Hand-over after the visit to the cell-culture labs

They want a cordless, handheld electric pipette controller: it holds a serological pipette and draws liquid up or lets it out. Staff pipette for hours a day, and their present units are heavy and die at midday. We expect 20,000 a year, at a middle price.

**Pipettes:** 1 to 100 mL, mouth ends 4.8 to 8.0 mm across. Fitting one must take no more than 25 N.

**Handling**
- One hand does everything. The finger meters the flow, from drops in a 1 mL pipette to full speed, with no more than 10 N.
- Top speed can be preset.
- Liquid stays up when the finger lets go. It must be able to drain by its own weight, and the last drop must be blown out.
- At full speed at least 10 mL/s of air, and at least 20 kPa both ways for thick media.
- At most 220 g with battery. Without a pipette it must fit 150 x 140 x 40 mm, the compartment in their hoods.

**Power**
- 6 hours of pumping on a charge, recharged within 5 hours.
- They keep their adapters: 17 V, 200 mA, barrel plug 5.5 x 2.1 mm.
- Users change the battery without tools.

**Cleaning**
- Overfilling happens weekly. Liquid must not reach the works, and users must put it right without tools. They stock 25 mm water-repellent disc filters, 0.45 µm, with Luer ends, and want to use those.
- What the liquid can reach, apart from the filter, goes in the autoclave at 121 °C for 20 minutes. The rest is wiped with 70% ethanol.

**The maker** is a laboratory instrument firm with its own assembly, test benches, a small machine shop and printers for samples. Its regular suppliers cover sheet metal, castings, plastics, rubber, springs, turned parts, extrusions, electronics and battery packs.

# The design

**One pump, two directions**

The hard demand is the range: drops into a 1 mL pipette, yet 10 mL/s for a large one, both ways, under one finger. The pressure is modest. A 350 mm column of water is only 3.4 kPa, so the 20 kPa is for thick media and the filter.

A small diaphragm pump gives clean air without oil. I take an oval diaphragm, 19 x 15 mm free and 13 x 9 mm clamped, on an eccentric of 0.6 mm throw. The effective area is about 163 mm², so a turn sweeps 163 x 1.2 = 196 mm³. At 6,000 rpm that is 19.6 mL/s. I estimate that 14 is left after the flaps and passages.

Could motor speed alone meter the flow? No: one turn moves 0.2 mL, a fifth of a 1 mL pipette, so slow running would come in gulps. The pump runs steadily and a valve does the metering. The speed preset only sets the ceiling.

Such a pump also always blows the same way, whichever way the motor turns. A second pump for the other direction would take another 36 mm of grip, which makes the body about 156 mm high against 140 allowed. So there is one pump, with a vacuum valve and a pressure valve, each under its own trigger.

**Where everything goes**

A straight body in line with the pipette comes first to mind. Battery 48.5, pump 36, two triggers 30 and nose 47.5 mm add up to 162 mm before any walls, over the 150. I choose a pistol: nose in front, battery in the barrel above the hand, valves and pump in a grip raked 16°. That gives about 131 x 121.5 mm. The collar's ribs are the widest place at 33.2 mm; the housing is 30.6.

Six hours at 0.76 W is 4.6 Wh. Two AA nickel cells hold about 4.8 Wh, weigh some 55 g, and at 2.4 V ask 0.32 A of the motor. A 7.4 V, 700 mAh lithium pack in a 9 V block case weighs 32 g and gives 5.2 Wh. It lies flat along the barrel, and its 26 mm width sets the housing's width. A cover at the rear slides up to release it. Blocks vary from 46.5 to 48.5 mm, so two folded spring contacts take up the 2 mm.

An ordinary 9 V block fits the bay too, and charging one that can't be recharged may make it leak or burst. Voltage won't tell a part-used one from the lithium pack, so the pack has a third contact, through which alone it is charged. Its maker sinks a pad 0.3 mm into the underside, at the front, and a leaf on the board presses on it with about 1 N. The charger's output goes to that leaf only. An ordinary block has just its jacket there, apart from the cells, so it runs the pump but isn't charged.

**Valves that do things in the right order**

Each trigger pushes a 5.6 mm stem 6 mm into a bore. A rubber spout presses on a flat along the stem and shuts off the pipette, so the liquid stays up. A V groove in the flat slides under the spout and deepens from nothing to 1.6 mm, where it opens 1.2 mm². An O-ring on the stem shuts the bore's vent to the room.

The order of events differs between the triggers, but I want only one stem. The differences therefore lie in the block. The upper port sits 12.2 mm into its bore and the lower 11.6; the lower vent is 2.8 mm deeper. The upper trigger shuts its vent at 1.7 mm and opens its port at 2.0. The lower opens its port at 1.4 mm while the vent stays open to 4.5, so a light press drains by gravity and a deep one blows out.

With the vent shut and the groove barely open, the pump would build up pressure and the liquid would jump. A 0.12 mm² bleed past the O-ring limits that: 10 mL/s through it is 83 m/s, or about 4 kPa before losses, and the expected 14 mL/s gives about 8. It runs out near the end of the stroke, for full power. The lower valve shuts its vent where the bleed is already narrowing, so blow-out meters more coarsely than filling. If blow-out proves too coarse, the lower bleed must reach deeper.

Both triggers share one microswitch through a rocking bar. Ramps on the bar start at 0.1 mm of travel for the upper trigger and 3.0 for the lower.

The return spring, 0.55 mm wire with four coils, has a rate of 0.57 N/mm. Fitted at 11 mm from 16.5 free it gives 3.1 N, and 6.6 N at full travel.

**The nose after an overfill**

A silicone holder, tapered from 9.3 to 4.3 mm over 22 mm, takes all the mouth ends. Above it sits the customer's filter, which blocks when wetted. Then comes a silicone seat whose lip seals on the port's spigot. One screwed cone presses these together, and they come away with it. The collar unscrews too, to take off the whole nose. Cone, holder and seat are acetal and silicone, which stand the autoclave.

**Materials and processes**

At 20,000 a year moulds pay throughout. The housing halves, with 1.8 mm walls, and the battery cover are PA6, which bears ethanol. Windows lie on the parting, so the halves pull straight. Nose parts, triggers, stems, bar and wheel are acetal, for sliding and threads. Valve block, manifold and pump stack are PBT-GF30, because their flat faces set the squeeze of the rubber. Diaphragm, flaps, pump mounts, holder and seat are pressed silicone; the port seal is NBR. The contacts are stamped from spring steel 301 and plated, the springs coiled, and the eccentric turned in brass, with its 1.98 mm bore pressed on a 2 mm shaft.

Bought parts are motor, battery, switch, potentiometer, charging socket, O-rings, filter and screws.

**Assembly**

The right half is the tray. Bar, soldered board, socket, leads and valve block are laid in it, then the port seal, then the pump with its manifold already on two short hoses. Three screws fix the manifold to the block. The nose port and nose hose follow. The left half closes it, with three screws from the right. Battery, cover, collar and the loaded cone go on last.

**Check against the brief**

- Pipettes 4.8 to 8.0 mm: met. They meet the taper 19.8 and 5.7 mm deep.
- Fitting force, 25 N: estimated at 21 N for the largest; to be tested.
- Finger force, 10 N: the spring gives 6.6 N at most. With seals and switch I estimate a peak of 8.7 N on the lower trigger; to be tested.
- Metering, holding, draining and blowing out: the port and vent positions give the sequence; drop control and leakage are to be tested.
- One hand: the triggers lie at the front of the grip and the speed wheel just above its back; the thumb's reach is to be tested.
- Preset speed: a thumbwheel at the rear turns a potentiometer through 240°; the circuit that it governs isn't in the model yet.
- 10 mL/s: 19.6 swept, about 14 expected; to be tested.
- 20 kPa: the crank needs 163 mm² x 0.02 N/mm² x 0.6 mm = 2.0 mN m at most, before friction, against 4.2 at stall. To be tested.
- 220 g: I allow 195 g and estimate about 155; met on paper.
- 150 x 140 x 40 mm: met, at 131 x 121.5 x 33.2.
- 6 hours: 5.18 Wh / 0.76 W = 6.8 h, but only with a new pack and 0.7 mN m on the motor. At 30 kPa the crank asks 1.3 on average, and a worn pack holds less. Not shown until the draw is measured in typical work.
- Recharge in 5 hours from 200 mA: at 255 mA from the board's step-down charger, 2.7 h plus the final taper. 8.4 V x 0.255 A is 126 mA at 17 V before losses. Met on paper; the board's circuit lies outside this program.
- Battery change and overfill without tools: met; the cover slides off and the cone unscrews by hand.
- Liquid kept out of the works: not shown; the filter's water entry pressure must be checked against the pump's 30 kPa.
- Autoclave and ethanol: met by choice of material (acetal melts at about 165 °C, silicone bears 200); repeated cycles to be tested.
- Middle price: not costed; parts, moulds and assembly have to be priced.

Some weak spots stay open. The bar lifts the switch 1.9 mm, but play and flexing may leave only 1.1 from the lower trigger, against 0.6 needed. With that play the lower vent can shut at 4.5 mm before the motor starts at about 5, so the flow may falter there; the lower ramp must start over 0.5 mm earlier. At 30 kPa, with friction, the crank's peak comes close to stall and the rotor must carry it over; if it fails to on a low battery, the motor must be stronger. The eccentric holds by 0.02 mm of interference at nominal size, so bore and shaft need tolerances that always leave a press fit. And a full charge is some 2.4 million flexes of the diaphragm, so its life needs an endurance test.

design.py (build123d, millimetres) builds the pieces and their assembly, and ends with product, the parts list, where each made piece names the folder of its shop programs. Part 1 of 2:

FILE: design.py
"""Cordless pipette controller for serological pipettes of 1 to 100 mL.

Places are given in side view: x rearward from the nose's axis, y up from the barrel's top,
z toward the left side."""
import functools
import math

from build123d import *


UP = (Align.CENTER, Align.CENTER, Align.MIN)
DOWN = (Align.CENTER, Align.CENTER, Align.MAX)
CUT = Mode.SUBTRACT
DRAFT = 0.6  # degrees, on ribs, bosses and small mouldings
SLOPE = math.tan(math.radians(DRAFT))

# Housing
HALF, WALL = 15.3, 1.8
INSIDE = HALF - WALL
FLANK = math.tan(math.radians(1))
RAKE = 16  # of the grip
TAN = math.tan(math.radians(RAKE))
FRONT, REAR, BELLY, BASE = -13.8, 103.5, -25, -121.5
NECK, GRIP = 44.5, 44  # where the grip's front meets the barrel, and the grip's length along x
PAD_R, PAD_Y = 13.2, -26  # the round seat of the nose
RIB, RIB_TOP = 1.2, 1.5  # ribs end short of the parting, clear of the lip
LIP, LIP_IN = 1.2, 1.0
SCREWS = [(12.7, -15), (75, -26.5), (89.5, -112.5)]
SCREW_SEAT = 2
PILOT, CLEAR = 1.8, 2.5  # for tapping screws of 2.2
PIN_D, SOCKET_WALL = 3, 1.15  # locating pins of port, valve block and pump


def grip_x(y):
    return NECK + (BELLY - y) * TAN


# Corner x, y and reach; then, along the edge that follows, the flank's crown and the round's width and depth
OUTLINE = [
    (FRONT, -5, 6, 0, 4, 4),
    (43, 0, 6, 0, 4, 4),
    (REAR, 0, 3.5, 0, 4, 4.5),
    (REAR, -31, 5.5, 1.2, 7, 5),
    (grip_x(-38) + GRIP, -38, 7, 2.6, 12.5, 5),
    (grip_x(BASE) + GRIP, BASE, 7, 0, 4.5, 5),
    (grip_x(BASE), BASE, 6.5, 2, 9.5, 5),
    (NECK, BELLY, 8, 0, 4.5, 4.5),
    (FRONT, BELLY, 3, 6, 16.5, 4),
]

# Battery bay, cover, board and thumbwheel
BAY_X, BAY_FLOOR, LEDGE_Z, STOP_Z = 51.8, -19.5, 11, 12  # the bay takes a case of up to 46.4
COVER_X, COVER_Z, TONGUE_L, TONGUE_Z = 98.5, 13.4, 1.3, 14.25
COVER_FOOT, COVER_T, COVER_PLAY = BAY_FLOOR + 0.1, 1.3, 0.15
COVER_RAMP, CATCH_Y, CATCH = (3.4, 4.2), -12.3, 0.35
CELL_L, CELL_W, CELL_H, STUD_H, STUD_Z = 45.7, 26, 17, 2.8, 6.35  # IEC 9 V block at its longest, 48.5; the shortest is 46.5
CELL_X, CELL_Y = COVER_X - CELL_L, BAY_FLOOR + 0.05 + CELL_H / 2  # its contacts press it against the cover
BOARD_Y, BOARD_T, BOARD_END, BOARD_Z = -20.6, 1.0, 101.3, 13.2
PARTS_Y = BOARD_Y - BOARD_T
NOTCH_X, NOTCH_Z = 53.5, 3.4  # the nose hose passes here
CONTACT_X, CONTACT_Z, CONTACT_T, CONTACT_W, TAIL_W, TAIL_SLOT = 44.87, 6.9, 0.2, 5, 4, (1, 4.4)
CONTACT_FOOT, CONTACT_LEG, CONTACT_R = 1.8, 16.1, 1.2
CONTACT_BENDS, CONTACT_FREE = [(90, 1.3), (80, 6.7), (45, 1.5)], 27  # each angle and the run after it
CHARGE_X, CHARGE_Z, CHARGE_W, CHARGE_ARM, CHARGE_FOOT = CELL_X + 4, 5, 4, 12, 6  # the leaf's crest, width and lengths
CHARGE_PAD = (6, 8, 0.3)  # width, length and depth in the battery's underside, open to its front
WHEEL_X, WHEEL_D, WHEEL_T, WHEEL_TURN = 96.8, 16, 3, 120
POT_D, POT_H, SPINDLE_D = 8.5, 1.7, 2.5
SWITCH_X, SWITCH_Z, SWITCH_H, PLUNGER_X, PLUNGER_H = 59.5, -6.6, 6.5, 55.5, 2
SWITCH_PINS, SWITCH_HOLE = (-5.08, 0, 5.08), 1.2  # common under the plunger, normally open, normally closed
JACK_X, JACK_D = 100, 8
JACK_W, JACK_FLANGE, JACK_TAGS = 9.5, 3, [(-1.7, 4, 11.5), (1.7, 4, 11.5)]
CLIP_AT, CLIP_Z = (88, -54), -9.5

# Triggers and valves; x along a valve counts from the mouth of its bore
TRIGGER_Y, TRIGGER_PITCH, TRIGGER_D, STROKE = -45.5, 18, 8, 6
MOUTH_X, TIP = 67.5, -30.5
RIM, RIM_T, RIM_D = -13, 1.2, 12
VALVES = [(0, 0), (TRIGGER_PITCH * TAN, -TRIGGER_PITCH)]  # fill, dispense
BORE_D, STEM_D, SHANK_D, RING_ROOT, FLAT = 5.8, 5.6, 4, 4.1, 1.2
SHANK_END, STEM_END, RING_X, KEY_X = -17, 15.2, -1.2, 8.3
# Metering groove, a V that runs out to nothing: 0.003 mm2 at 0.4 from its tip, 0.02 at 1, 0.1 at 2.4 and 1.2 at 3.9
GROOVE_TIP, GROOVE_ANGLE, GROOVE = 9.5, 50, [(0, 0), (2.4, 0.48), (3.9, 1.6), (8.9, 1.6)]  # run and depth
# Travel: fill starts the motor at 0.9 to 1.7, shuts its vent at 1.7 and opens at 2; dispense opens at 1.4, starts at 3.8 to 5 and shuts its vent at 4.5
VENT_DEPTH, PORT_X, SUPPLY_X = (0, 2.8), (12.2, 11.6), 6.5
BLEED, BLEED_TAPER = (0.6, 0.4), (2.6, 4.2)  # a V of 0.12 mm2 past the O-ring holds the pump to 4 to 13 kPa while metering
BARREL_R, DECK, DECK_T = 4.1, 5.4, 1.5
CUP_D, CUP_L = 8, 2.5  # seat of the spring
BLOCK_END, BLOCK_PIN_X = STEM_END + STROKE + 1.2, 11
SEAL_D, SEAL_BORE, SEAL_LIP, SEAL_T, SEAL_SQUEEZE, AIR_D = 3, 1.4, 2.4, 1.5, 0.3, 1.6
SPRING_D, SPRING_WIRE, SPRING_COILS, SPRING_FREE = 7.6, 0.55, 4, 16.5  # 3.1 to 6.6 N; let go, a stem stays on its key
SPRING_L = -RIM - RIM_T - 0.8  # from the stem's flange
BAR_Z, BAR_T, BAR_PIVOT, BAR_STOP, HUB_D, HUB_TOP = -8.4, 2, (80.5, -55.5), (59.5, -34.3), 6, -0.9
BAR_ARM = [(55.6, -39.3), (57, -41), (62.5, -42), (63.6, -57.2), (66, -58.7), (72, -58.7), (80.5, -58.2), (80.5, -52.7), (76, -50.8), (72.5, -44), (65, -34.5)]
SWING, LIFT, RAMP, RAMP_START = 4.2, 1.9, 2.6, (0.1, 3)  # degrees, and the plunger's lift before play; ramps in trigger travel

# Manifold and pump, in axes that lean with the grip
NIPPLE_Z, NIPPLE_L, NIPPLE_TIP, NIPPLE_BORE, PIPE_R = 9.4, 5, 2.8, 1.6, 1.8
PUMP_BARB, NOSE_BARB = (3.2, 3.6), (3, 3.25)  # shank and crest, for hoses of 3 and 2.5 bore
HOSE_D, HOSE_BORE = 4.5, 3
PORT_SIDE, PUMP_DROP, MANIFOLD_FOOT = 3.5, 34, -5
HOSE_L = 17.5
OUTLET_X, MANIFOLD_HEAD, LAND, EAR_D = 3.2, 21.2, 0.9, 4.4
MANIFOLD_SCREWS, BOSS_FOOT = [(-1.8, 25.6), (1, 8.5), (7, -8.2)], -0.6
HEAD_L, HEAD_W, FRAME_BACK, FRAME_TOP, PLATE_TOP = 26, 22, -0.6, 2, 7.4
HEAD_SCREWS, PUMP_PINS, COVER_PINS, DOWEL_D = (21, 17), [(15.5, 3), (-9, -14.7)], [(-10, -2.5), (10, -2.5)], 2
MOUNT_D, MOUNT_L, MOUNT_FLANGE, MOUNT_SQUEEZE = 4.7, 3.4, (6, 1.2), 0.2
WINDOW, RUBBER, PISTON = (19, 15), (23, 19), (13, 9)  # ovals
MOTOR_L, MOTOR_BOSS, MOTOR_HOLES, SHAFT_D = 18.6, 5, 11.4, 2  # frame size 030
MOTOR_Z, MOTOR_FACE, SHELF_T = -7, 6.6, 2.2
THROW, EYE_D, ECCENTRIC_L = 0.6, 4.5, 4.4  # 0.2 mL a turn; at 0.3 bar 1.3 mN m mean and 4 peak, with friction
ECCENTRIC_D, ECCENTRIC_BORE = EYE_D - 0.06, SHAFT_D - 0.02
MOTOR_TAGS = [(-5, 2), (5, -2)]
ROD_L, CLAMP_T, CHAMBER_H, DIAPHRAGM_RIM = 9.4, 1.4, 3.4, 2
FLAP_Y, FLAP_R, FLAP_T, FLAP_SEAT, FLAP_ROOM, FLAP_LIFT = 2, 1.8, 0.5, 1.1, 2.7, 20

# Nose
COLLAR_D, COLLAR_H, COLLAR_RIBS = 32.4, 7.5, 40
CONE_D, CONE_RIM, CONE_L, CONE_TOP, CONE_TIP, CONE_HOLE, CONE_WALL = 32, 6.2, 40, 21.6, 17.5, 9.6, 1.7
CONE_THREAD, PORT_THREAD, THREAD_PITCH, THREAD_L = 29, 14, 1.25, 4.5
PORT_D, PORT_Y, SEAT_D = 17.8, -9, 9.6
FILTER_D, FILTER_T, FILTER_Y = 25, 4.5, -32.8
NOSE_L, RIB_CREST = 22, [(3.6, 10), (3.9, 1.5)]  # radius and depth of the holder's inner ribs
SEAM_Y, FLOOR_Y = PAD_Y - COLLAR_H, PAD_Y + WALL
HOLDER_Y = SEAM_Y - CONE_L + CONE_WALL

LEAN = 29.7


def rail(levels):
    """The housing's outline as control points of its corners and edges, each edge at its (inset, z)."""
    corners = [Vector(row[:2]) for row in OUTLINE]
    ways = [(b - a).normalized() for a, b in zip(corners, corners[1:] + corners[:1])]
    bends = []
    for k, corner in enumerate(corners):
        a, b, reach = ways[k - 1], ways[k], OUTLINE[k][2]
        start = corner - a * reach + Vector(a.Y, -a.X) * levels[k - 1][0]
        end = corner + b * reach + Vector(b.Y, -b.X) * levels[k][0]
        run = (end - start).cross(b).Z / a.cross(b).Z
        apex = start + a * run
        a, b = -a * max(run, 1), b * max((end - apex).dot(b), 1)
        low, high = Vector(0, 0, levels[k - 1][1]), Vector(0, 0, levels[k][1])
        bends.append([apex + a + low, apex + a * 0.42 + low, apex + b * 0.42 + high, apex + b + high])
    return [part for p, q in zip(bends, bends[1:] + bends[:1]) for part in (p, [p[-1], q[0]])]


def skin(profiles, weights):
    """A solid that follows the outline; each edge has a profile of conic arcs, one for each weight."""
    rails = [rail(levels) for levels in zip(*profiles)]
    faces = [Face(Wire([Edge.make_bezier(*part) for part in r])) for r in (rails[0], rails[-1])]
    for parts in zip(*rails):
        for k, weight in enumerate(weights):
            faces.append(Face.make_bezier_surface(parts[2 * k:2 * k + 3], [[w] * len(parts[0]) for w in (1, weight, 1)]))
    return Solid(Shell(faces))


@functools.cache
def form(wall=0, start=0):
    """Half of the housing's outer body from z = start, or of what lies a wall's thickness inside it."""
    profiles = []
    for crown, width, depth in (row[3:] for row in OUTLINE):
        high = HALF - depth
        lean = math.atan(crown / (0.4 * high))
        profile = [(wall, start), (wall, 0.6 * high - wall * math.tan(lean / 2)),
                   (crown + wall * math.cos(lean), high - wall * math.sin(lean)),
                   (crown + depth * math.tan(lean) + wall * math.tan(math.pi / 4 - lean / 2), HALF - wall), (width, HALF - wall)]
        profiles.append([(inset + FLANK * z, z) for inset, z in profile])
    return skin(profiles, (0.9, 0.75))


def band(inset, low, high):
    return skin([[(inset, low), (inset, (low + high) / 2), (inset, high)]] * len(OUTLINE), (1,))


def wedge(x0, x1, y0, y1, start, end, draft=DRAFT):
    """A block along z that narrows from start to end; a negative draft widens it."""
    with BuildPart() as block:
        with BuildSketch(Plane.XY.offset(start)), Locations(((x0 + x1) / 2, (y0 + y1) / 2)):
            Rectangle(abs(x1 - x0), abs(y1 - y0))
        extrude(amount=end - start, taper=draft)
    return block.part


def peg(d, start, end, slope=SLOPE):
    """A round pin along z that narrows from start to end; a negative slope widens it."""
    length = abs(end - start)
    return Solid.make_cone(d / 2, d / 2 - slope * length, length, Plane((0, 0, start), z_dir=(0, 0, end - start)))


def turned(*points):
    """A body of revolution about z, from (radius, z) corners."""
    with BuildPart() as body:
        with BuildSketch(Plane.XZ):
            Polygon(*points, align=None)
        revolve(axis=Axis.Z)
    return body.part


def nipple(shank, crest):
    """It points along z."""
    neck = NIPPLE_L - 1.8
    return turned((0, -0.5), (shank / 2, -0.5), (shank / 2, neck), (crest / 2, neck), (NIPPLE_TIP / 2, NIPPLE_L), (0, NIPPLE_L))


def air_way(depth):
    """A nipple's bore, down to a depth behind its root."""
    return peg(NIPPLE_BORE, NIPPLE_L, -depth)


ALONG_X, ALONG_Y = Rot(0, 90, 0), Rot(-90, 0, 0)  # lay a round piece's z along x or y
BLOCK = Pos(MOUTH_X, TRIGGER_Y)
MOUTHS = [BLOCK * Pos(*v) for v in VALVES]
ON_BLOCK = Pos(*VALVES[1]) * Pos(SUPPLY_X, 0) * Rot(0, 0, RAKE)
MANIFOLD = BLOCK * ON_BLOCK
PUMP = MANIFOLD * Pos(-PORT_SIDE, -PUMP_DROP)
MOTOR = PUMP * Pos(0, MOTOR_FACE, MOTOR_Z) * Rot(90, 0, 0)
ROD = PUMP * Pos(0, 0, MOTOR_Z - THROW)
BOARD = Pos(0, BOARD_Y) * Rot(90, 0, 0)
WHEEL = Pos(WHEEL_X, PARTS_Y) * Rot(90, 0, 0)
JACK = Pos(JACK_X, BASE + 0.5) * ALONG_Y
PORT, CONE = Pos(0, PORT_Y) * ALONG_Y, Pos(0, SEAM_Y) * ALONG_Y
PORT_NIPPLE = Pos(PORT_D / 2, 0) * ALONG_X
CLIP = Pos(*CLIP_AT) * Rot(0, 0, RAKE)
OUTLET = Pos(OUTLET_X, MANIFOLD_HEAD, NIPPLE_Z) * ALONG_Y
MOUNTS = [*(PUMP * Pos(*at, FRAME_BACK) * Rot(180, 0, 0) for at in PUMP_PINS), *(PUMP * Pos(*at, NIPPLE_Z) for at in COVER_PINS)]
PORTS, SUPPLIES = ([(ON_BLOCK.inverse() * Pos(x + along, y)).position for (x, y), along in zip(VALVES, places)]
                   for places in (PORT_X, (SUPPLY_X, SUPPLY_X)))  # in the manifold's axes


def nose_pad(wall=0, start=0):
    with BuildPart() as pad:
        with Locations(Pos(0, PAD_Y + wall) * ALONG_Y):
            Cylinder(PAD_R - wall, 11, align=UP)
        add(wedge(-20, 20, PAD_Y + wall + 0.01 + SLOPE * start, 0, start, HALF), mode=Mode.INTERSECT)
    return pad.part


def stop_rib(face, back, y0, y1, tip):
    """A rib on the side wall that faces along x; its end is bevelled, to lead in what it stops."""
    rib = wedge(face, back, y0, y1, tip, HALF, -DRAFT)
    return rib.chamfer(0.7, None, rib.edges().sort_by_distance((face, (y0 + y1) / 2, tip))[:1])


def socket(place, level, bore=PIN_D + 0.3):
    r = bore / 2
    hole = turned((0, level), (r + 0.35, level), (r, level + 0.5), (r - SLOPE * (INSIDE - level), INSIDE), (0, INSIDE))
    return place * (peg(bore + 2 * SOCKET_WALL, level, HALF, -SLOPE) - hole)


def mount_sockets(pins, face):
    return [socket(PUMP * Pos(*at), face + MOUNT_FLANGE[1] - MOUNT_SQUEEZE, MOUNT_D - MOUNT_SQUEEZE) for at in pins]


def ribs(extras):
    # What stands inside both halves: battery bay, board slot, stops and sockets
    top = HALF - WALL / 2
    with BuildPart() as inner:
        with BuildSketch(Plane.YZ.offset(BAY_X - 1)):  # the board's slot opens as a funnel
            for y, side in ((BOARD_Y + 0.1, 1), (PARTS_Y - 0.1, -1)):
                Polygon((y, top), (y, LEDGE_Z + 0.9), (y + 0.55 * side, LEDGE_Z), (y + side, LEDGE_Z), (y + side, top), align=None)
        extrude(amount=COVER_X - BAY_X + 0.2)
        add(wedge(BAY_X - RIB, BAY_X, PARTS_Y - 1.1, 0, STOP_Z, top, 0))
        # A rib behind each battery contact takes its push off the solder
        back = CONTACT_X - CONTACT_T / 2 - 0.07
        add(stop_rib(back, back - RIB, CELL_Y - 3, 0, CONTACT_Z - CONTACT_W / 2 - 0.5))
        # A pocket round the charging socket's flange takes the plug's push and twist
        shelf, side = BASE + WALL + JACK_FLANGE + 0.35, JACK_W / 2 + 0.2
        with Locations((JACK_X, 0)):
            add(wedge(-side - 0.5, side + 0.5, shelf, shelf + RIB, RIB_TOP, top, -DRAFT))
            add([wedge(k * side, k * (side + 1), BASE, shelf + RIB + 0.3, RIB_TOP, top, -DRAFT) for k in (-1, 1)])
        add([socket(Pos(0, PORT_Y), PORT_D / 2 + 0.1), *extras])
        add(form(WALL / 2), mode=Mode.INTERSECT)
    return inner.part


def cover_catch(play=0):
    # A bump on the floor of each groove, which snaps into a notch of the cover's tongue
    with BuildPart() as bump:
        with BuildSketch(Plane.YZ.offset(COVER_X - 1)), Locations((CATCH_Y, TONGUE_Z - CATCH - play)):
            Polygon((-0.15, 0), (0.15, 0), (2.15, 0.8), (-2.15, 0.8), align=None)
        extrude(amount=TONGUE_L + 2)
    return bump.part


def openings():
    """The windows of one half, all open to the parting."""
    with BuildPart() as cuts:
        add(wedge(COVER_X - 0.1, COVER_X + TONGUE_L + 0.1, COVER_FOOT + 2, 3, 5, TONGUE_Z + COVER_PLAY, 0))
        add(cover_catch(), mode=CUT)
        add(wedge(COVER_X - 0.3, REAR + 2, BAY_FLOOR - 0.2, 3, -2, COVER_Z + COVER_PLAY))
        add(wedge(REAR - 4, REAR + 2, PARTS_Y - WHEEL_T - 0.7, PARTS_Y + 0.1, -2, 6.7))
        with Locations([m * Pos(RIM - 4, 0) * ALONG_X for m in MOUTHS]):
            Cylinder(TRIGGER_D / 2 + 0.2, 10)
        with Locations(Pos(0, PAD_Y) * ALONG_Y):
            Cylinder(PORT_THREAD / 2 + 0.2, 6)
        with Locations(Pos(JACK_X, BASE - 1) * ALONG_Y):
            Cylinder(JACK_D / 2 + 0.15, 9, align=UP)
    return cuts.part


def make_left_housing():
    pads = [socket(m * Pos(BLOCK_PIN_X - 2, 0), NIPPLE_Z + PIPE_R + 0.05) for m in MOUTHS]
    bosses = [Pos(*at) * peg(4.6, 0, HALF, -SLOPE) for at in SCREWS]
    block_stops = [m * stop_rib(BLOCK_END + 0.1, BLOCK_END + 8, -0.5, 0.5, 0) for m in MOUTHS]
    polarity_key = stop_rib(BAY_X - 0.1, BAY_X - RIB - 0.1, CELL_Y - 2, CELL_Y + 2, STUD_Z + 3.45)
    with BuildPart() as shell:
        add([form(), nose_pad(), band(LIP_IN, -LIP, 0.5)])
        add([form(WALL, -3), nose_pad(WALL, -3)], mode=CUT)
        add(ribs([*pads, *mount_sockets(COVER_PINS, NIPPLE_Z), *bosses, *block_stops, polarity_key]))
        add([*(Pos(*at) * peg(PILOT + 0.05, 0, INSIDE) for at in SCREWS), openings()], mode=CUT)
    return shell.part


def screw_wells():
    return [Pos(*at) * peg(4.8, SCREW_SEAT, HALF + 1, -SLOPE) for at in SCREWS]


def make_right_housing():
    """Everything is laid in this half, which holds the triggers in and the board upright until the other goes on."""
    sockets = [*mount_sockets(PUMP_PINS, -FRAME_BACK), *(socket(m * Pos(BLOCK_PIN_X, 0), BARREL_R + 0.05) for m in MOUTHS)]
    bosses = [Pos(*at) * peg(7.2, 0, HALF, -SLOPE) for at in SCREWS]
    rim_stops = [m * stop_rib(RIM, RIM - 8, y - 0.5, y + 0.5, RIB_TOP) for m in MOUTHS for y in (-4.7, 4.7)]
    bar_pins = [Pos(*BAR_PIVOT) * peg(PIN_D, 0.3 - HUB_TOP, HALF, -SLOPE), Pos(*BAR_STOP) * peg(2, -BAR_Z - 3, HALF, -SLOPE),
                Pos(*BAR_STOP) * wedge(-3, 3, -0.5, 0.5, 0.2 - BAR_Z, HALF, -DRAFT)]
    x = SCREWS[1][0]
    board_guides = [wedge(x + 5, x + 11, BOARD_Y + 0.03, BAY_FLOOR, HALF, RIB_TOP), wedge(x, x + RIB, PARTS_Y - 2, PARTS_Y - 0.03, HALF, 3)]
    fork = [CLIP * wedge(x, x * 2.3, -1.5, 1.5, -CLIP_Z - 2, HALF, -DRAFT) for x in (-1, 1)]  # holds the leads
    with BuildPart() as shell:
        add([form(), nose_pad()])
        add([form(WALL, -3), nose_pad(WALL, -3), band(LIP_IN - 0.1, -1, LIP + 0.2)], mode=CUT)
        add(ribs([*sockets, *bosses, *rim_stops, *bar_pins, *board_guides, *fork]))
        with Locations(*SCREWS):
            Cylinder(CLEAR / 2, HALF, mode=CUT)
        add([*screw_wells(), openings()], mode=CUT)
    return mirror(shell.part, Plane.XY)


def cover_ramp():
    # What lies before the ramp at the cover's foot, which pushes the battery in as the cover slides down
    run, rise = COVER_RAMP
    with BuildPart() as room:
        with BuildSketch(), Locations((COVER_X, COVER_FOOT)):
            Polygon((-run, 2 * rise), (-run, -20), (run, -20), (run, 0), align=None)
        extrude(amount=2 * HALF, both=True)
    return room.part


def make_battery_cover():
    """A channel that is open at its foot, so that its back bends and lets the tongues spring over the catches."""
    apex, foot, spread, depth, hollow = -3.5, -16.5, 8.5, 0.6, COVER_RAMP[0]
    with BuildPart() as cover:
        with BuildSketch(Plane.YZ.offset(COVER_X)), Locations((COVER_FOOT, 0)):
            Rectangle(25, 2 * COVER_Z, align=(Align.MIN, Align.CENTER))
        extrude(amount=6, taper=DRAFT)
        add(wedge(COVER_X, COVER_X + TONGUE_L, COVER_FOOT, 3, 0, TONGUE_Z, 0))  # tongue
        add(form(), mode=Mode.INTERSECT)
        # Hollow, but for a rib on each side that the battery bears on
        with BuildSketch(Plane.YZ.offset(COVER_X)), Locations((-COVER_T - 0.3, 0)):
            Rectangle(25, 2 * (COVER_Z - COVER_T), align=(Align.MAX, Align.CENTER))
            with Locations((0, STUD_Z)):
                Rectangle(60, 0.8, mode=CUT)
        extrude(amount=hollow, taper=1, mode=CUT)
        add([cover_ramp(), cover_catch(0.05)], mode=CUT)
        # Sunk arrow with ribs for the thumb
        with BuildSketch(Plane.YZ.offset(REAR - depth / 2)) as arrow:
            Polygon((apex, 0), (foot, spread), (foot, -spread), align=None)
        extrude(amount=2, mode=CUT)
        with BuildSketch(Plane.YZ.offset(REAR - depth)):
            add(arrow.sketch_local)
            with Locations(((apex + foot) / 2 - 0.6, 0)), GridLocations(1.3, 0, 8, 1):
                Rectangle(0.6, 20, mode=CUT)
        extrude(amount=2, mode=CUT)
        mirror(about=Plane.XY)
    return cover.part


def make_collar():
    r, bore = COLLAR_D / 2, SEAT_D / 2 + 0.4
    boss = COLLAR_H + WALL + THREAD_L
    with BuildPart() as collar:
        add(peg(COLLAR_D, 0, COLLAR_H))
        fillet(collar.edges().filter_by(GeomType.CIRCLE).sort_by(Axis.Z)[-1], 1.2)
        chamfer(collar.edges().filter_by(GeomType.CIRCLE).sort_by(Axis.Z)[0], 0.3)
        with PolarLocations(r - 0.15, COLLAR_RIBS):
            add(turned((0, 0.3), (0.55, 0.3), (0.45, COLLAR_H - 1.8), (0.1, COLLAR_H - 1.1), (0, COLLAR_H - 1.1)))
        Cylinder(PORT_THREAD / 2, boss, align=UP)
        Cylinder(CONE_THREAD / 2, COLLAR_H - WALL, align=UP, mode=CUT)
        add(peg(2 * bore, boss, 0, -SLOPE), mode=CUT)
    return collar.part


def cone_bore(z):
    """The cone's inner radius at z below its seam."""
    return (CONE_TIP + (CONE_TOP - CONE_TIP) * (CONE_L + z) / (CONE_L - CONE_RIM)) / 2 - CONE_WALL


def make_nose_cone():
    r, thread, well, floor = CONE_D / 2, CONE_THREAD / 2, FILTER_D / 2 + 0.15, CONE_WALL - CONE_L
    with BuildPart() as cone:
        with BuildSketch(Plane.XZ):
            with BuildLine():
                Polyline((r - 0.4, 0), (thread, 0), (thread, THREAD_L), (well + 0.1, THREAD_L), (well, 2 - CONE_RIM),
                         (cone_bore(2 - CONE_RIM), 2 - CONE_RIM), (cone_bore(floor), floor), (CONE_HOLE / 2, floor),
                         (CONE_HOLE / 2, 0.5 - CONE_L), (CONE_HOLE / 2 + 0.5, -CONE_L), (CONE_TIP / 2, -CONE_L),
                         (CONE_TOP / 2, -CONE_RIM), (r - 0.1, -CONE_RIM), (r, -0.4), close=True)
            make_face()
            for corner, radius in (((CONE_TIP / 2, -CONE_L), 1.5), ((CONE_TOP / 2, -CONE_RIM), 1.5), ((r, -CONE_RIM), 2.5)):
                fillet(vertices().sort_by_distance((*corner, 0))[0], radius)
        revolve(axis=Axis.Z)
    return cone.part


def make_pipette_holder():
    length, r = FILTER_Y - HOLDER_Y + 0.3, 6.2
    with BuildPart() as holder:
        # Serological pipette nose, 9.3 to 4.3 over 22; above it the socket for the filter's Luer cone
        add(turned((9.3 / 2, 0), (r, 0), (r, length), (2, length), (1.75, length - 9), (4.3 / 2, NOSE_L)))
        # Six drafted ribs in the mouth steady an 8 mm top, and run out into the taper before it seals
        with BuildSketch([Plane.XZ.rotated((0, 0, angle)) for angle in range(0, 360, 60)]):
            Polygon((5, 0), (5, 10), *RIB_CREST, align=None)
        revolve(axis=Axis.Z, revolution_arc=30)
        for z in range(1, 30, 7):  # ribs that grip in the cone
            crest = cone_bore(HOLDER_Y - SEAM_Y + z + 1) + 0.2
            add(turned((r - 1, z), (crest, z + 0.4), (crest, z + 1.6), (r - 1, z + 2)))
    return holder.part


def make_filter_seat():
    # A sleeve that is stretched over the filter's hub; only a lip seals on the port's spigot, so it comes away with the filter
    length = PORT_Y - 1.5 - FILTER_Y - FILTER_T + 0.3
    return turned((3, 0), (SEAT_D / 2, 0), (SEAT_D / 2, length - 1.5), (3.6, length), (2.4, length), (1.6, length - 1.1), (1.6, length - 2.1),
                  (2.1, length - 2.8), (2.1, 9.3), (3, 9.3))


def make_disc_filter():
    """ISO 80369-7 Luer: cone below, hub above."""
    return turned((1.1, -8), (3.96 / 2, -8), (4.44 / 2, 0), (FILTER_D / 2, 0), (FILTER_D / 2, FILTER_T), (3.3, FILTER_T),
                  (3.3, FILTER_T + 9), (4.29 / 2, FILTER_T + 9), (3.75 / 2, FILTER_T), (1.1, FILTER_T))


def make_nose_port():
    depth = PORT_Y - FLOOR_Y - 0.1
    with BuildPart() as port:
        add(peg(PORT_D, 0, -depth))
        with Locations(Rot(90, 0, 0)):
            Cylinder(PIN_D / 2, PORT_D + 7)
        Cylinder(3, PIPE_R, align=UP)
        with Locations(PORT_NIPPLE):
            Cylinder(PIPE_R, PORT_D / 2, align=DOWN)
            add(nipple(*NOSE_BARB))
        thread = THREAD_L + 0.5 - depth
        add(turned((0, -depth), (PORT_THREAD / 2, -depth), (PORT_THREAD / 2, thread), (PORT_THREAD / 2 - 0.8, thread),
                   (PORT_THREAD / 2 - 1, -1.5), (2, -1.5), (1.9, -5.7), (1.6, -6.5), (1, -6.5), (0.9, 1), (0, 1)), mode=CUT)
        add(PORT_NIPPLE * air_way(PORT_D / 2), mode=CUT)
    return port.part


def make_trigger():
    back = RIM + RIM_T
    with BuildPart() as trigger:
        add(peg(TRIGGER_D, RIM, TIP, SLOPE * 0.9))
        fillet(trigger.edges().sort_by(Axis.Z)[0], 0.8)
        with Locations((0, 0, RIM)):
            Cylinder(RIM_D / 2, RIM_T, align=UP)
        chamfer(trigger.edges().sort_by(Axis.Z)[-1], 0.3)
        with Locations((0, 0, back)):
            Hole(SHANK_D / 2 - 0.02, back - SHANK_END + 0.3)
        add(peg(3.6, SHANK_END, TIP + 2), mode=CUT)
    return trigger.part


def make_valve_stem():
    """The spring presses its flange against the trigger, so that their joint is never pulled."""
    r, shank, root, pilot = STEM_D / 2, SHANK_D / 2, RING_ROOT / 2, SPRING_D / 2 - SPRING_WIRE - 0.15
    with BuildPart() as stem:
        with Locations(ALONG_X):
            add(turned((0, SHANK_END), (shank - 0.3, SHANK_END), (shank, SHANK_END + 0.8), (shank, RIM + RIM_T), (SPRING_D / 2, RIM + RIM_T),
                       (SPRING_D / 2, -SPRING_L), (pilot, -SPRING_L), (pilot, 1 - SPRING_L), (shank, 1 - SPRING_L),
                       (shank, RING_X - 1.7), (r, RING_X - 1.7), (r, RING_X - 0.7), (root, RING_X - 0.7), (root, RING_X + 0.7),
                       (r, RING_X + 0.7), (r, STEM_END - 0.4), (r - 0.4, STEM_END), (0, STEM_END)))
        # The flat ends in a ramp that lifts the seal's lip when the stem goes in
        with BuildSketch(Plane.XZ):
            Polygon((RING_X + 1.5, r + 1), (RING_X + 1.5, FLAT), (STEM_END - 1.3, FLAT), (STEM_END + 0.2, FLAT - 1), (STEM_END + 0.2, r + 1), align=None)
        extrude(amount=r, both=True, mode=CUT)
        # Metering groove: the deeper the press, the larger its section under the seal
        for run, depth in GROOVE:
            half = (depth + 0.5) * math.tan(math.radians(GROOVE_ANGLE / 2))
            with BuildSketch(Plane.YZ.offset(GROOVE_TIP - run)):
                Polygon((-half, FLAT + 0.5), (0, FLAT - depth), (half, FLAT + 0.5), align=None)
        loft(ruled=True, mode=CUT)
    return stem.part


def manifold_outline():
    front, rear = -2 * PORT_SIDE - 2.2, 9.2
    with BuildSketch() as outline:
        Polygon((front, MANIFOLD_FOOT), (rear, MANIFOLD_FOOT), (rear, MANIFOLD_HEAD), (-2.2, MANIFOLD_HEAD), (front, -0.6), align=None)
    return outline.sketch


def channels(width, start, end):
    """The manifold's air ways, between two levels."""
    foot, knee = MANIFOLD_FOOT + 2, (-2 * PORT_SIDE, -1)
    with BuildPart() as ways:
        for a, b in (PORTS, (PORTS[0], (OUTLET_X, MANIFOLD_HEAD - 2)),  # pipette
                     (SUPPLIES[0], knee), (knee, (-2 * PORT_SIDE, foot)),  # vacuum
                     (SUPPLIES[1], (0, foot))):  # pressure
            with BuildSketch(Plane.XY.offset(start)):
                SlotCenterPoint((Vector(a) + Vector(b)) / 2, b, width)
            extrude(amount=end - start, taper=DRAFT)
    return ways.part


def valve_bores():
    bores = []
    for at, vent in zip(VALVES, VENT_DEPTH):
        r, floor = BORE_D / 2, STEM_END + STROKE
        with BuildPart() as bore:
            with Locations(ALONG_X):
                add(turned((0, -CUP_L - 1), (CUP_D / 2, -CUP_L - 1), (CUP_D / 2, 0), (3.15, 0), (3.15, vent + 0.1),
                           (r, vent + 0.8), (r, floor), (0, floor)))
            # A flat roof keeps the stem from turning, and holds the port seal sideways down to its lip
            add(wedge(KEY_X, floor + 1, -r - 1, r + 1, FLAT + 0.2, r + 1, 0), mode=CUT)
            # The bleed runs out near the end of the stroke
            for x, apex in zip((-0.5, *BLEED_TAPER), (r + BLEED[1], r + BLEED[1], r - 0.02)):
                with BuildSketch(Plane.YZ.offset(x)):
                    Polygon((-BLEED[0], apex - 2 * BLEED[1]), (BLEED[0], apex - 2 * BLEED[1]), (0, apex), align=None)
            loft(ruled=True)
        bores.append(Pos(*at) * bore.part)
    return bores


def make_valve_block():
    with BuildPart() as block:
        for start, end, r in ((0, BLOCK_END, BARREL_R), (-CUP_L, 1.2, CUP_D / 2 + 1.2)):
            body = wedge(start, end, -r, r, DECK, -r)
            add(body.fillet(r - 0.5, body.edges().filter_by(Axis.X).group_by(Axis.Z)[0]))
        with Locations((BLOCK_PIN_X, 0, 1 - BARREL_R)):
            Cylinder(PIN_D / 2, 4, align=DOWN)
        with Locations(VALVES[1]):
            add(block.part)
        extrude(Pos(0, 0, DECK) * ON_BLOCK * manifold_outline(), DECK_T, dir=(0, 0, -1))
        # Bosses for the manifold's screws run into the barrels; a rib ties the middle one to both
        upper, middle, lower = ((ON_BLOCK * Pos(*at)).position for at in MANIFOLD_SCREWS)
        boss = EAR_D + 0.2
        with BuildSketch(Plane.XY.offset(DECK)):
            for x, y0, y1, width in ((upper.X, upper.Y, 0, boss), (middle.X, 0, -TRIGGER_PITCH, RIB), (lower.X, -TRIGGER_PITCH, lower.Y, boss)):
                SlotCenterPoint((x, (y0 + y1) / 2), (x, y1), width)
            with Locations(middle):
                Circle(boss / 2)
        extrude(amount=BOSS_FOOT - DECK, taper=DRAFT)
        add(valve_bores(), mode=CUT)
        for places, d, depth in ((PORTS, SEAL_D + 0.3, DECK - FLAT), (SUPPLIES, AIR_D, DECK - FLAT), (MANIFOLD_SCREWS, PILOT + 0.1, DECK - BOSS_FOOT)):
            with Locations(ON_BLOCK * Pos(0, 0, DECK)), Locations(*places):
                Hole(d / 2, depth)
    return block.part


def make_port_seal():
    """A gasket under the manifold, squeezed by a fifth round each air way, with a spout at each port.
    A spout fills 85% of its hole and is squeezed 13% in length, so that its lip presses the stem's flat with about 1.6 N."""
    r, tip = SEAL_D / 2, FLAT - 0.5
    with BuildPart() as seal:
        extrude(Pos(0, 0, DECK) * manifold_outline(), SEAL_T, dir=(0, 0, 1))
        with Locations(*PORTS):
            add(turned((0, tip), (SEAL_LIP / 2, tip), (r, tip + 0.9), (r, DECK), (0, DECK)))
        for places, d in ((PORTS, SEAL_BORE), (SUPPLIES, AIR_D), (MANIFOLD_SCREWS[1:2], EAR_D + 0.3)):
            with Locations(*places):
                Hole(d / 2)
    return seal.part


def hose_ends(y, x=0):
    """Two nipples side by side on an edge at y, pointing away from the piece."""
    return [Pos(x + side, y, NIPPLE_Z) * Rot(-math.copysign(90, y), 0, 0) for side in (-PORT_SIDE, PORT_SIDE)]


def make_manifold():
    face, top = DECK + SEAL_T, NIPPLE_Z + PIPE_R
    with BuildPart() as manifold:
        outline = Pos(0, 0, NIPPLE_Z) * manifold_outline()
        extrude(outline, PIPE_R, dir=(0, 0, 1))
        extrude(outline, NIPPLE_Z - face, dir=(0, 0, -1), taper=DRAFT)
        # Ears for the outer screws; a foot under each screw stands on the block and sets the seal's squeeze
        for (x, y), inward in zip(MANIFOLD_SCREWS[::2], (-2.5, 2)):
            with BuildSketch(Plane.XY.offset(NIPPLE_Z)):
                SlotCenterPoint((x, y + inward), (x, y), EAR_D + 0.2)
            extrude(amount=face - NIPPLE_Z, taper=DRAFT)
        with Locations(*MANIFOLD_SCREWS):
            add(peg(EAR_D, face, DECK))
        # Lands round the air ways and over the spouts press into the seal
        add(channels(AIR_D + 2 * LAND, face - SEAL_SQUEEZE, face))
        with Locations(*PORTS):
            add(peg(SEAL_D + 2 * LAND + 0.1, face, face - SEAL_SQUEEZE))
        for ends, barb in (([OUTLET], NOSE_BARB), (hose_ends(MANIFOLD_FOOT, -PORT_SIDE), PUMP_BARB)):
            with Locations(*ends):
                add(nipple(*barb))
                add(air_way(2.2), mode=CUT)
        add(channels(AIR_D + 0.2, face - SEAL_SQUEEZE, NIPPLE_Z + 1), mode=CUT)
        # A pocket keeps the walls between the channels even, and takes the middle screw's head
        with BuildSketch(Plane.XY.offset(top)):
            Polygon((-4.7, -3.5), (-2.3, -3.5), (-2.3, 2.4), (3.1, 2.4), (3.5, 14), (0.2, 14), (-4.7, 0), align=None)
        extrude(amount=NIPPLE_Z - top, taper=DRAFT, mode=CUT)
        with Locations(*MANIFOLD_SCREWS):
            Hole(CLEAR / 2)
    return manifold.part


def swung_back(x, y):
    """The point of the bar that lies at x, y once it has swung."""
    return Vector(BAR_PIVOT) + (Vector(x, y) - Vector(BAR_PIVOT)).rotate(Axis.Z, SWING)


def make_switch_bar():
    """It rocks on a long hub between the valves; either trigger swings it up against the switch, whose spring returns it."""
    top, face, pad = PARTS_Y - SWITCH_H - PLUNGER_H, BAR_Z + BAR_T, (PLUNGER_X - 2.7, PLUNGER_X + 3)
    with BuildPart() as bar:
        with BuildSketch(Plane.XY.offset(BAR_Z)):
            Polygon(*BAR_ARM, (pad[1], top), (pad[0], top), align=None)
            stop, travel = Vector(BAR_STOP), swung_back(*BAR_STOP) - Vector(BAR_STOP)
            SlotCenterPoint(stop + travel / 2, stop + travel * 0.95, 2.4, mode=CUT)
        extrude(amount=BAR_T)
        add(wedge(pad[0] + 0.5, pad[1], top - 1.5, top, BAR_Z, face + 1, 0))
        with Locations(BAR_PIVOT):
            add([peg(HUB_D, BAR_Z, HUB_TOP), peg(HUB_D, BAR_Z, 0.15 - INSIDE)])
            add(peg(PIN_D + 0.2, HUB_TOP, -INSIDE, -SLOPE), mode=CUT)
        # A finger over each trigger's rim: a ramp, then a dwell
        for mouth, start in zip(MOUTHS, RAMP_START):
            x, y, _ = (mouth * Pos(RIM + RIM_T - 0.3, RIM_D / 2 + BAR_Z * SLOPE)).position
            crest, end = swung_back(x + start + RAMP, y), swung_back(x + STROKE + 0.8, y)
            with BuildSketch(Plane.XY.offset(BAR_Z)):
                Polygon((x + start, y), crest, end, end + (0, 2.4), (x + start, y + 1.2), align=None)
            extrude(amount=1.5 - BAR_Z, taper=DRAFT)
    return bar.part


def pump_ears():
    with BuildSketch() as ears:
        for x, y in PUMP_PINS:
            SlotCenterPoint((x * 0.85, y * 0.85), (x, y), 4.6)
    return ears.sketch


def make_pump_frame():
    back = FRAME_BACK - 3
    with BuildPart() as frame:
        with BuildSketch(Plane.XY.offset(FRAME_BACK)):
            RectangleRounded(HEAD_L, HEAD_W, 2.5)
            add(pump_ears())
            SlotOverall(*WINDOW, mode=CUT)
        extrude(amount=FRAME_TOP - FRAME_BACK)
        with Locations(*PUMP_PINS):  # dowels lead the chamber plate on, one way round only
            add(turned((0, FRAME_TOP), (DOWEL_D / 2, FRAME_TOP), (DOWEL_D / 2, FRAME_TOP + 2), (0.6, FRAME_TOP + 2.6), (0, FRAME_TOP + 2.6)))
        with BuildSketch(Plane.XY.offset(back)):
            with GridLocations(*HEAD_SCREWS, 2, 2):
                Circle(2.3)
            with Locations(*PUMP_PINS):
                Circle(PIN_D / 2)
        extrude(amount=3)
        # The motor's shelf
        with BuildSketch(Plane.XZ.offset(-MOTOR_FACE)):
            Polygon((-10.5, FRAME_BACK), (-10.5, back), (-7, MOTOR_Z - 4.5), (7, MOTOR_Z - 4.5), (10.5, back), (10.5, FRAME_BACK), align=None)
            with Locations((0, MOTOR_Z)):
                Circle(MOTOR_BOSS / 2 + 0.1, mode=CUT)
                with Locations((0, -THROW)):  # the eccentric passes here
                    Circle(EYE_D / 2 + 0.1, mode=CUT)
                with GridLocations(MOTOR_HOLES, 0, 2, 1):
                    Circle(0.9, mode=CUT)
        extrude(amount=SHELF_T)
        add(wedge(-11, 11, 0, MOTOR_FACE - SHELF_T, FRAME_BACK, MOTOR_Z - 5, -DRAFT), mode=CUT)
        with Locations((0, 0, FRAME_TOP)), GridLocations(*HEAD_SCREWS, 2, 2):
            Hole(PILOT / 2 + 0.05)
    return frame.part


def oval_ring(outer, inner, start, end):
    """A ring along the rubber's edge; outer and inner are added to its length and width."""
    with BuildPart() as ring:
        with BuildSketch(Plane.XY.offset(start)):
            for more, mode in ((outer, Mode.ADD), (inner, CUT)):
                SlotOverall(RUBBER[0] + more, RUBBER[1] + more, mode=mode)
        extrude(amount=end - start)
    return ring.part


def flap_bead(play, start, end):
    """Round the flap sheet, and across it between inlet and outlet."""
    across = wedge(-play, 0.8 + play, 0.6 - RUBBER[1] / 2, RUBBER[1] / 2 - 0.6, start, end, 0)
    return oval_ring(2 * play - 0.4, -2 * play - 2, start, end) + across


def make_chamber_plate():
    with BuildPart() as plate:
        with BuildSketch(Plane.XY.offset(FRAME_TOP)):
            RectangleRounded(HEAD_L, HEAD_W, 2.5)
        extrude(amount=PLATE_TOP - FRAME_TOP, taper=DRAFT)
        with BuildSketch(Plane.XY.offset(FRAME_TOP)):
            add(pump_ears())
            with Locations(*PUMP_PINS):
                Circle(DOWEL_D / 2 + 0.1, mode=CUT)
        extrude(amount=2)
        # The diaphragm's rim and the flap sheet's bead are each squeezed by a fifth
        for z, depth in ((FRAME_TOP, 0.8 * DIAPHRAGM_RIM), (PLATE_TOP, -FLAP_T)):
            with BuildSketch(Plane.XY.offset(z)):
                SlotOverall(RUBBER[0] + 0.3, RUBBER[1] + 0.3)
            extrude(amount=depth, mode=CUT)
        add(flap_bead(0.35, PLATE_TOP, PLATE_TOP - FLAP_T - 0.45), mode=CUT)
        # The chamber narrows round the clamp plate, for little dead volume
        for oval, z in ((WINDOW, 0.8 * DIAPHRAGM_RIM), (PISTON, CHAMBER_H)):
            with BuildSketch(Plane.XY.offset(FRAME_TOP + z)):
                SlotOverall(*oval)
        loft(ruled=True, mode=CUT)
        for x, radius in ((-PORT_SIDE, FLAP_ROOM), (PORT_SIDE, FLAP_SEAT)):  # inlet, outlet
            with Locations((x, FLAP_Y, PLATE_TOP)):
                Hole(radius)
        with Locations((0, 0, PLATE_TOP)), GridLocations(*HEAD_SCREWS, 2, 2):
            Hole(CLEAR / 2)
    return plate.part


def make_port_cover():
    with BuildPart() as cover:
        with BuildSketch(Plane.XY.offset(PLATE_TOP)):
            RectangleRounded(HEAD_L, HEAD_W, 2.5)
            with GridLocations(*HEAD_SCREWS, 2, 2):
                Circle(CLEAR / 2, mode=CUT)
        extrude(amount=NIPPLE_Z - PLATE_TOP)
        with Locations((0, 0, NIPPLE_Z)), Locations(*COVER_PINS):
            Cylinder(PIN_D / 2, 3, align=UP)
        for end, room in zip(hose_ends(HEAD_W / 2), (FLAP_SEAT, FLAP_ROOM)):  # inlet, outlet
            with Locations(end):
                add(nipple(*PUMP_BARB))
                Cylinder(PIPE_R, HEAD_W / 2 - FLAP_Y, align=DOWN)
            with Locations((end.position.X, FLAP_Y, PLATE_TOP)):
                Cylinder(room + 1.1, NIPPLE_Z + PIPE_R - PLATE_TOP, align=UP)
                Cylinder(room, NIPPLE_Z + 1 - PLATE_TOP, align=UP, mode=CUT)
            add(end * air_way(HEAD_W / 2 - FLAP_Y), mode=CUT)
    return cover.part


def make_pump_mount():
    """A rubber bush between each of the pump's four pins and its socket."""
    bore, r, (flange, high) = PIN_D / 2 - 0.05, MOUNT_D / 2, MOUNT_FLANGE
    return turned((bore, 0), (flange / 2, 0), (flange / 2, high), (r, high), (r, MOUNT_L - 0.6), (r - 0.3, MOUNT_L), (bore, MOUNT_L))


def make_flap_sheet():
    with BuildPart() as sheet:
        with BuildSketch():
            SlotOverall(*RUBBER)
            with Locations((-PORT_SIDE, FLAP_Y), (PORT_SIDE, FLAP_Y)):
                Circle(FLAP_R + 0.8, mode=CUT)
                Circle(FLAP_R)
                with Locations((0, -2)):
                    Rectangle(1.6, 2)
        extrude(amount=FLAP_T)
        add(flap_bead(0, 0, -0.7))
    return sheet.part


def dish(z):
    """The cone from the diaphragm's rim down to its middle."""
    with BuildPart() as cone:
        for oval, level in ((WINDOW, z), (PISTON, z - THROW)):
            with BuildSketch(Plane.XY.offset(level)):
                SlotOverall(*oval)
        loft(ruled=True)
    return cone.part


def make_diaphragm():
    """Moulded dished, as it lies at the end of the suction stroke."""
    with BuildPart() as diaphragm:
        with BuildSketch():
            SlotOverall(*WINDOW)
        extrude(amount=0.25, both=True)
        add(dish(-0.25))
        add(dish(0.25), mode=CUT)
        add(oval_ring(0, WINDOW[0] - RUBBER[0], -0.5, DIAPHRAGM_RIM - 0.5))
        with BuildSketch(Plane.XY.offset(-THROW)):
            SlotOverall(*PISTON)
        extrude(amount=0.4, both=True)
        with Locations((0, 0, -THROW)):
            Cylinder(3, 1)  # squeezed by a fifth, it seals round the screw
        Hole(1.7)
    return diaphragm.part


def make_connecting_rod(eye=EYE_D):
    neck = EYE_D / 2 + 0.6
    with BuildPart() as rod:
        with Locations(Rot(90, 0, 0)):
            Cylinder(EYE_D / 2 + 1.5, 3)
        with Locations((0, 0, neck)):
            Cylinder(2, ROD_L - neck - 0.5, align=UP)
            Cylinder(1.7, ROD_L - neck + 0.4, align=UP)
        with BuildSketch(Plane.XY.offset(ROD_L - 0.4)):
            SlotOverall(*PISTON)
        extrude(amount=-1.8)
        add(turned((2, ROD_L - 2.2), (8, ROD_L - 2.2), (8, ROD_L - 1.3)), mode=CUT)
        with Locations(Rot(90, 0, 0)):
            Hole(eye / 2)  # reamed and greased
        with Locations((0, 0, ROD_L + 0.4)):
            Hole(0.8, 5.6)
    return rod.part


def make_clamp_plate():
    with BuildPart() as plate:
        with BuildSketch():
            SlotOverall(*PISTON)
        extrude(amount=CLAMP_T)
        chamfer(plate.edges().group_by(Axis.Z)[-1], 0.6)
        with Locations((0, 0, CLAMP_T)):
            CounterSinkHole(1.1, 1.9, counter_sink_angle=90)
    return plate.part


def make_eccentric():
    """Pressed on at the bench, with the shaft's rear end on an anvil; the diaphragm keeps the rod in the middle of it."""
    with BuildPart() as eccentric:
        Cylinder(ECCENTRIC_D / 2, ECCENTRIC_L, align=UP)
        chamfer(eccentric.edges().sort_by(Axis.Z)[-1], 0.3)
        with Locations((0, THROW)):
            Hole(ECCENTRIC_BORE / 2)
    return eccentric.part


def make_hose():
    with BuildPart() as hose:
        with BuildSketch():
            Circle(HOSE_D / 2)
            Circle(HOSE_BORE / 2, mode=CUT)
        extrude(amount=HOSE_L)
    return hose.part


def spindle(d, start, end):
    """The potentiometer's flatted spindle."""
    with BuildPart() as shaft:
        with BuildSketch(Plane.XY.offset(start)):
            Circle(d / 2)
            with Locations((d / 2 + 0.5, 0)):
                Rectangle(2, d, mode=CUT)
        extrude(amount=end - start)
    return shaft.part


def make_thumbwheel():
    gap = 0.3
    with BuildPart() as wheel:
        with Locations((0, 0, gap)):
            Cylinder(WHEEL_D / 2, WHEEL_T, align=UP)
            Cylinder(2.4, WHEEL_T + 1.8, align=UP)
            Cylinder(WHEEL_D / 2 - 1.6, POT_H + 0.2 - gap, align=UP, mode=CUT)
        with PolarLocations(WHEEL_D / 2 + 0.25, 36, start_angle=5):
            Cylinder(0.5, 10, mode=CUT)
        add(spindle(SPINDLE_D - 0.03, 0, 8), mode=CUT)
    return wheel.part


def make_board():
    tab, front = 10.4, CONTACT_X - 2.4
    side = [(NOTCH_X, NOTCH_Z), (front, NOTCH_Z), (front, tab), (BAY_X + 0.1, tab), (BAY_X + 0.1, BOARD_Z),
            (BOARD_END - 3, BOARD_Z), (BOARD_END, BOARD_Z - 3)]
    with BuildPart() as board:
        with BuildSketch():
            Polygon(*side[::-1], *((x, -y) for x, y in side), align=None)
            fillet(vertices(), 1)
            with Locations((CONTACT_X, CONTACT_Z), (CONTACT_X, -CONTACT_Z)):
                SlotOverall(*TAIL_SLOT[::-1], rotation=90, mode=CUT)
            with Locations([(SWITCH_X + x, SWITCH_Z) for x in SWITCH_PINS]):
                Circle(SWITCH_HOLE / 2, mode=CUT)
        extrude(amount=BOARD_T)
    return board.part


def make_battery_contact():
    """A folded leaf, drawn as it sits. Free, its arm stands CONTACT_FREE further open, 3 mm at the crest:
    it presses the longest battery with 3.3 N and the shortest with 1.1."""
    r = CONTACT_R + CONTACT_T / 2
    with BuildLine() as path:
        run = Line((-CONTACT_FOOT, 0), (CONTACT_LEG, 0))
        for angle, length in CONTACT_BENDS:
            bend = JernArc(run @ 1, run % 1, r, angle)
            run = Line(bend @ 1, bend @ 1 + (bend % 1) * length)
    with BuildPart() as contact:
        with BuildSketch(Plane.YZ.offset(-CONTACT_FOOT)):
            Rectangle(CONTACT_W, CONTACT_T)
        sweep(path=Rot(90, 0, 0) * path.wire())
        for side in (-1, 1):
            add(wedge(-CONTACT_FOOT - 1, 0, side * TAIL_W / 2, side * CONTACT_W, -1, 1, 0), mode=CUT)
    return contact.part


def make_charging_contact():
    """A leaf soldered flat on the board under the battery, drawn from its crest and as it sits. Free, the crest stands
    1.5 mm higher: it presses the pad with 1.3 N, or 0.9 where the battery lifts to the roof. An ordinary 9 V block has no pad."""
    crest = CELL_Y - CELL_H / 2 + CHARGE_PAD[2] - BOARD_Y - CONTACT_T
    under = [(-2, crest - 0.4), (-0.5, crest), (0.5, crest), (CHARGE_ARM, 0), (CHARGE_ARM + CHARGE_FOOT, 0)]
    with BuildPart() as contact:
        with BuildSketch():
            Polygon(*under, *((x, y + CONTACT_T) for x, y in under[::-1]), align=None)
        extrude(amount=CHARGE_W / 2, both=True)
    return contact.part


def make_spring():
    return turned((SPRING_D / 2 - SPRING_WIRE, 0), (SPRING_D / 2, 0), (SPRING_D / 2, SPRING_L), (SPRING_D / 2 - SPRING_WIRE, SPRING_L))


def make_o_ring():
    return Solid.make_torus(SHANK_D / 2 + 0.5, 0.5)


def make_tapping_screw(length):
    return turned((0, -length), (0.2, -length), (1.1, 1.76 - length), (1.1, 0), (2.1, 0), (2.1, 1.06), (1.4, 1.83), (0, 1.83))


def make_motor_screw():
    return turned((0, -4), (0.6, -4), (0.8, -3.8), (0.8, 0), (1.6, 0), (1.6, 0.6), (1, 1.3), (0, 1.3))


def make_diaphragm_screw():
    return turned((0, -6), (0.5, -6), (1, -5.2), (1, -0.9), (1.9, 0), (0, 0))


def make_motor():
    with BuildPart() as motor:
        Cylinder(7.75, MOTOR_L, align=DOWN)
        Box(20, 12, 50, mode=Mode.INTERSECT)
        Cylinder(MOTOR_BOSS / 2, 1.2, align=UP)
        with Locations((0, 0, -MOTOR_L)):
            Cylinder(2.2, 0.8, align=DOWN)
            with Locations(*MOTOR_TAGS):
                Box(1.5, 0.3, 2.3, align=DOWN)
        with GridLocations(MOTOR_HOLES, 0, 2, 1):
            Hole(0.8, 2.5)
        Hole(SHAFT_D / 2 + 0.02)
    return motor.part


def make_motor_shaft():
    r, rear, tip = SHAFT_D / 2, -MOTOR_L - 1.1, MOTOR_FACE + 2.7
    return turned((0, rear), (r, rear), (r, tip - 0.3), (r - 0.2, tip), (0, tip))

def make_battery():
    with BuildPart() as battery:
        with BuildSketch():
            RectangleRounded(CELL_W, CELL_H, 2.5)
        extrude(amount=CELL_L)
        for x, r in ((-STUD_Z, 2.9), (STUD_Z, 4.2)):
            with Locations((x, 0)):
                Cylinder(r, STUD_H, align=DOWN)
        with Locations((-CHARGE_Z, -CELL_H / 2, 0)):  # the charging pad lies sunk
            Box(CHARGE_PAD[0], 2 * CHARGE_PAD[2], CHARGE_PAD[1], align=UP, mode=CUT)
    return battery.part


def make_socket():
    """For a barrel plug 5.5 x 2.1."""
    with BuildPart() as socket:
        Cylinder(JACK_D / 2, 11.5, align=UP)
        with Locations((0, 0, WALL - 0.3)):
            Box(JACK_W, JACK_W, JACK_FLANGE, align=UP)
        with Locations(*JACK_TAGS):
            Box(1.5, 1.6, 3, align=DOWN)
        Cylinder(2.9, 9.5, align=UP, mode=CUT)
        with Locations((0, 0, 1.5)):
            Cylinder(1, 9, align=UP)
    return socket.part


def make_switch():
    with BuildPart() as switch:
        Box(13.3, 5.3, SWITCH_H, align=UP)
        with Locations([(x, 0) for x in SWITCH_PINS]):
            Box(0.9, 0.7, BOARD_T + 0.5, align=DOWN)  # clipped short, under the battery
        with Locations((PLUNGER_X - SWITCH_X, 0, SWITCH_H)):
            Hole(1.05, 4.5)
    return switch.part


def make_switch_plunger():
    return turned((0, -2.5), (1, -2.5), (1, PLUNGER_H - 0.4), (0.6, PLUNGER_H), (0, PLUNGER_H))


def make_potentiometer():
    return turned((0, 0), (POT_D / 2, 0), (POT_D / 2, POT_H), (1.55, POT_H), (1.55, 1.1), (3.05, 1.1), (3.05, 0.4), (0, 0.4))


def make_potentiometer_rotor():
    with BuildPart() as rotor:
        add(turned((0, 0.45), (3, 0.45), (3, 1.05), (1.5, 1.05), (1.5, POT_H + 0.2), (0, POT_H + 0.2)))
        add(spindle(SPINDLE_D, POT_H, POT_H + 3.3))
    return rotor.part


def thread(male, d, pitch, start, end, x=0):
    return {"male": male, "d": d, "pitch": pitch, "from": [x, 0, start], "to": [x, 0, end]}


COLLAR_THREADS = [thread(False, CONE_THREAD, THREAD_PITCH, 0, COLLAR_H - WALL),
                  thread(True, PORT_THREAD, THREAD_PITCH, COLLAR_H + WALL, COLLAR_H + WALL + THREAD_L)]
CONE_THREADS = [thread(True, CONE_THREAD, THREAD_PITCH, 0, THREAD_L)]
PORT_THREADS = [thread(False, PORT_THREAD, THREAD_PITCH, FLOOR_Y + 0.1 - PORT_Y, FLOOR_Y + THREAD_L + 0.6 - PORT_Y)]


def standing():
    lean = Rot(0, -LEAN, 0) * Rot(90, 0, 0)
    return Pos(0, 0, -(lean * CONE * make_nose_cone()).bounding_box().min.Z) * lean


if __name__ == "__main__":
    POSE = standing()
    trigger, stem, spring, mount, o_ring = make_trigger(), make_valve_stem(), make_spring(), make_pump_mount(), make_o_ring()
    hose, contact, motor_screw = make_hose(), make_battery_contact(), make_motor_screw()
    housing_screw, pump_screw = make_tapping_screw(9.5), make_tapping_screw(13)
    assembly = Compound(children=[
        POSE * make_right_housing(),  # Right housing-1
        POSE * make_left_housing(),  # Left housing-1
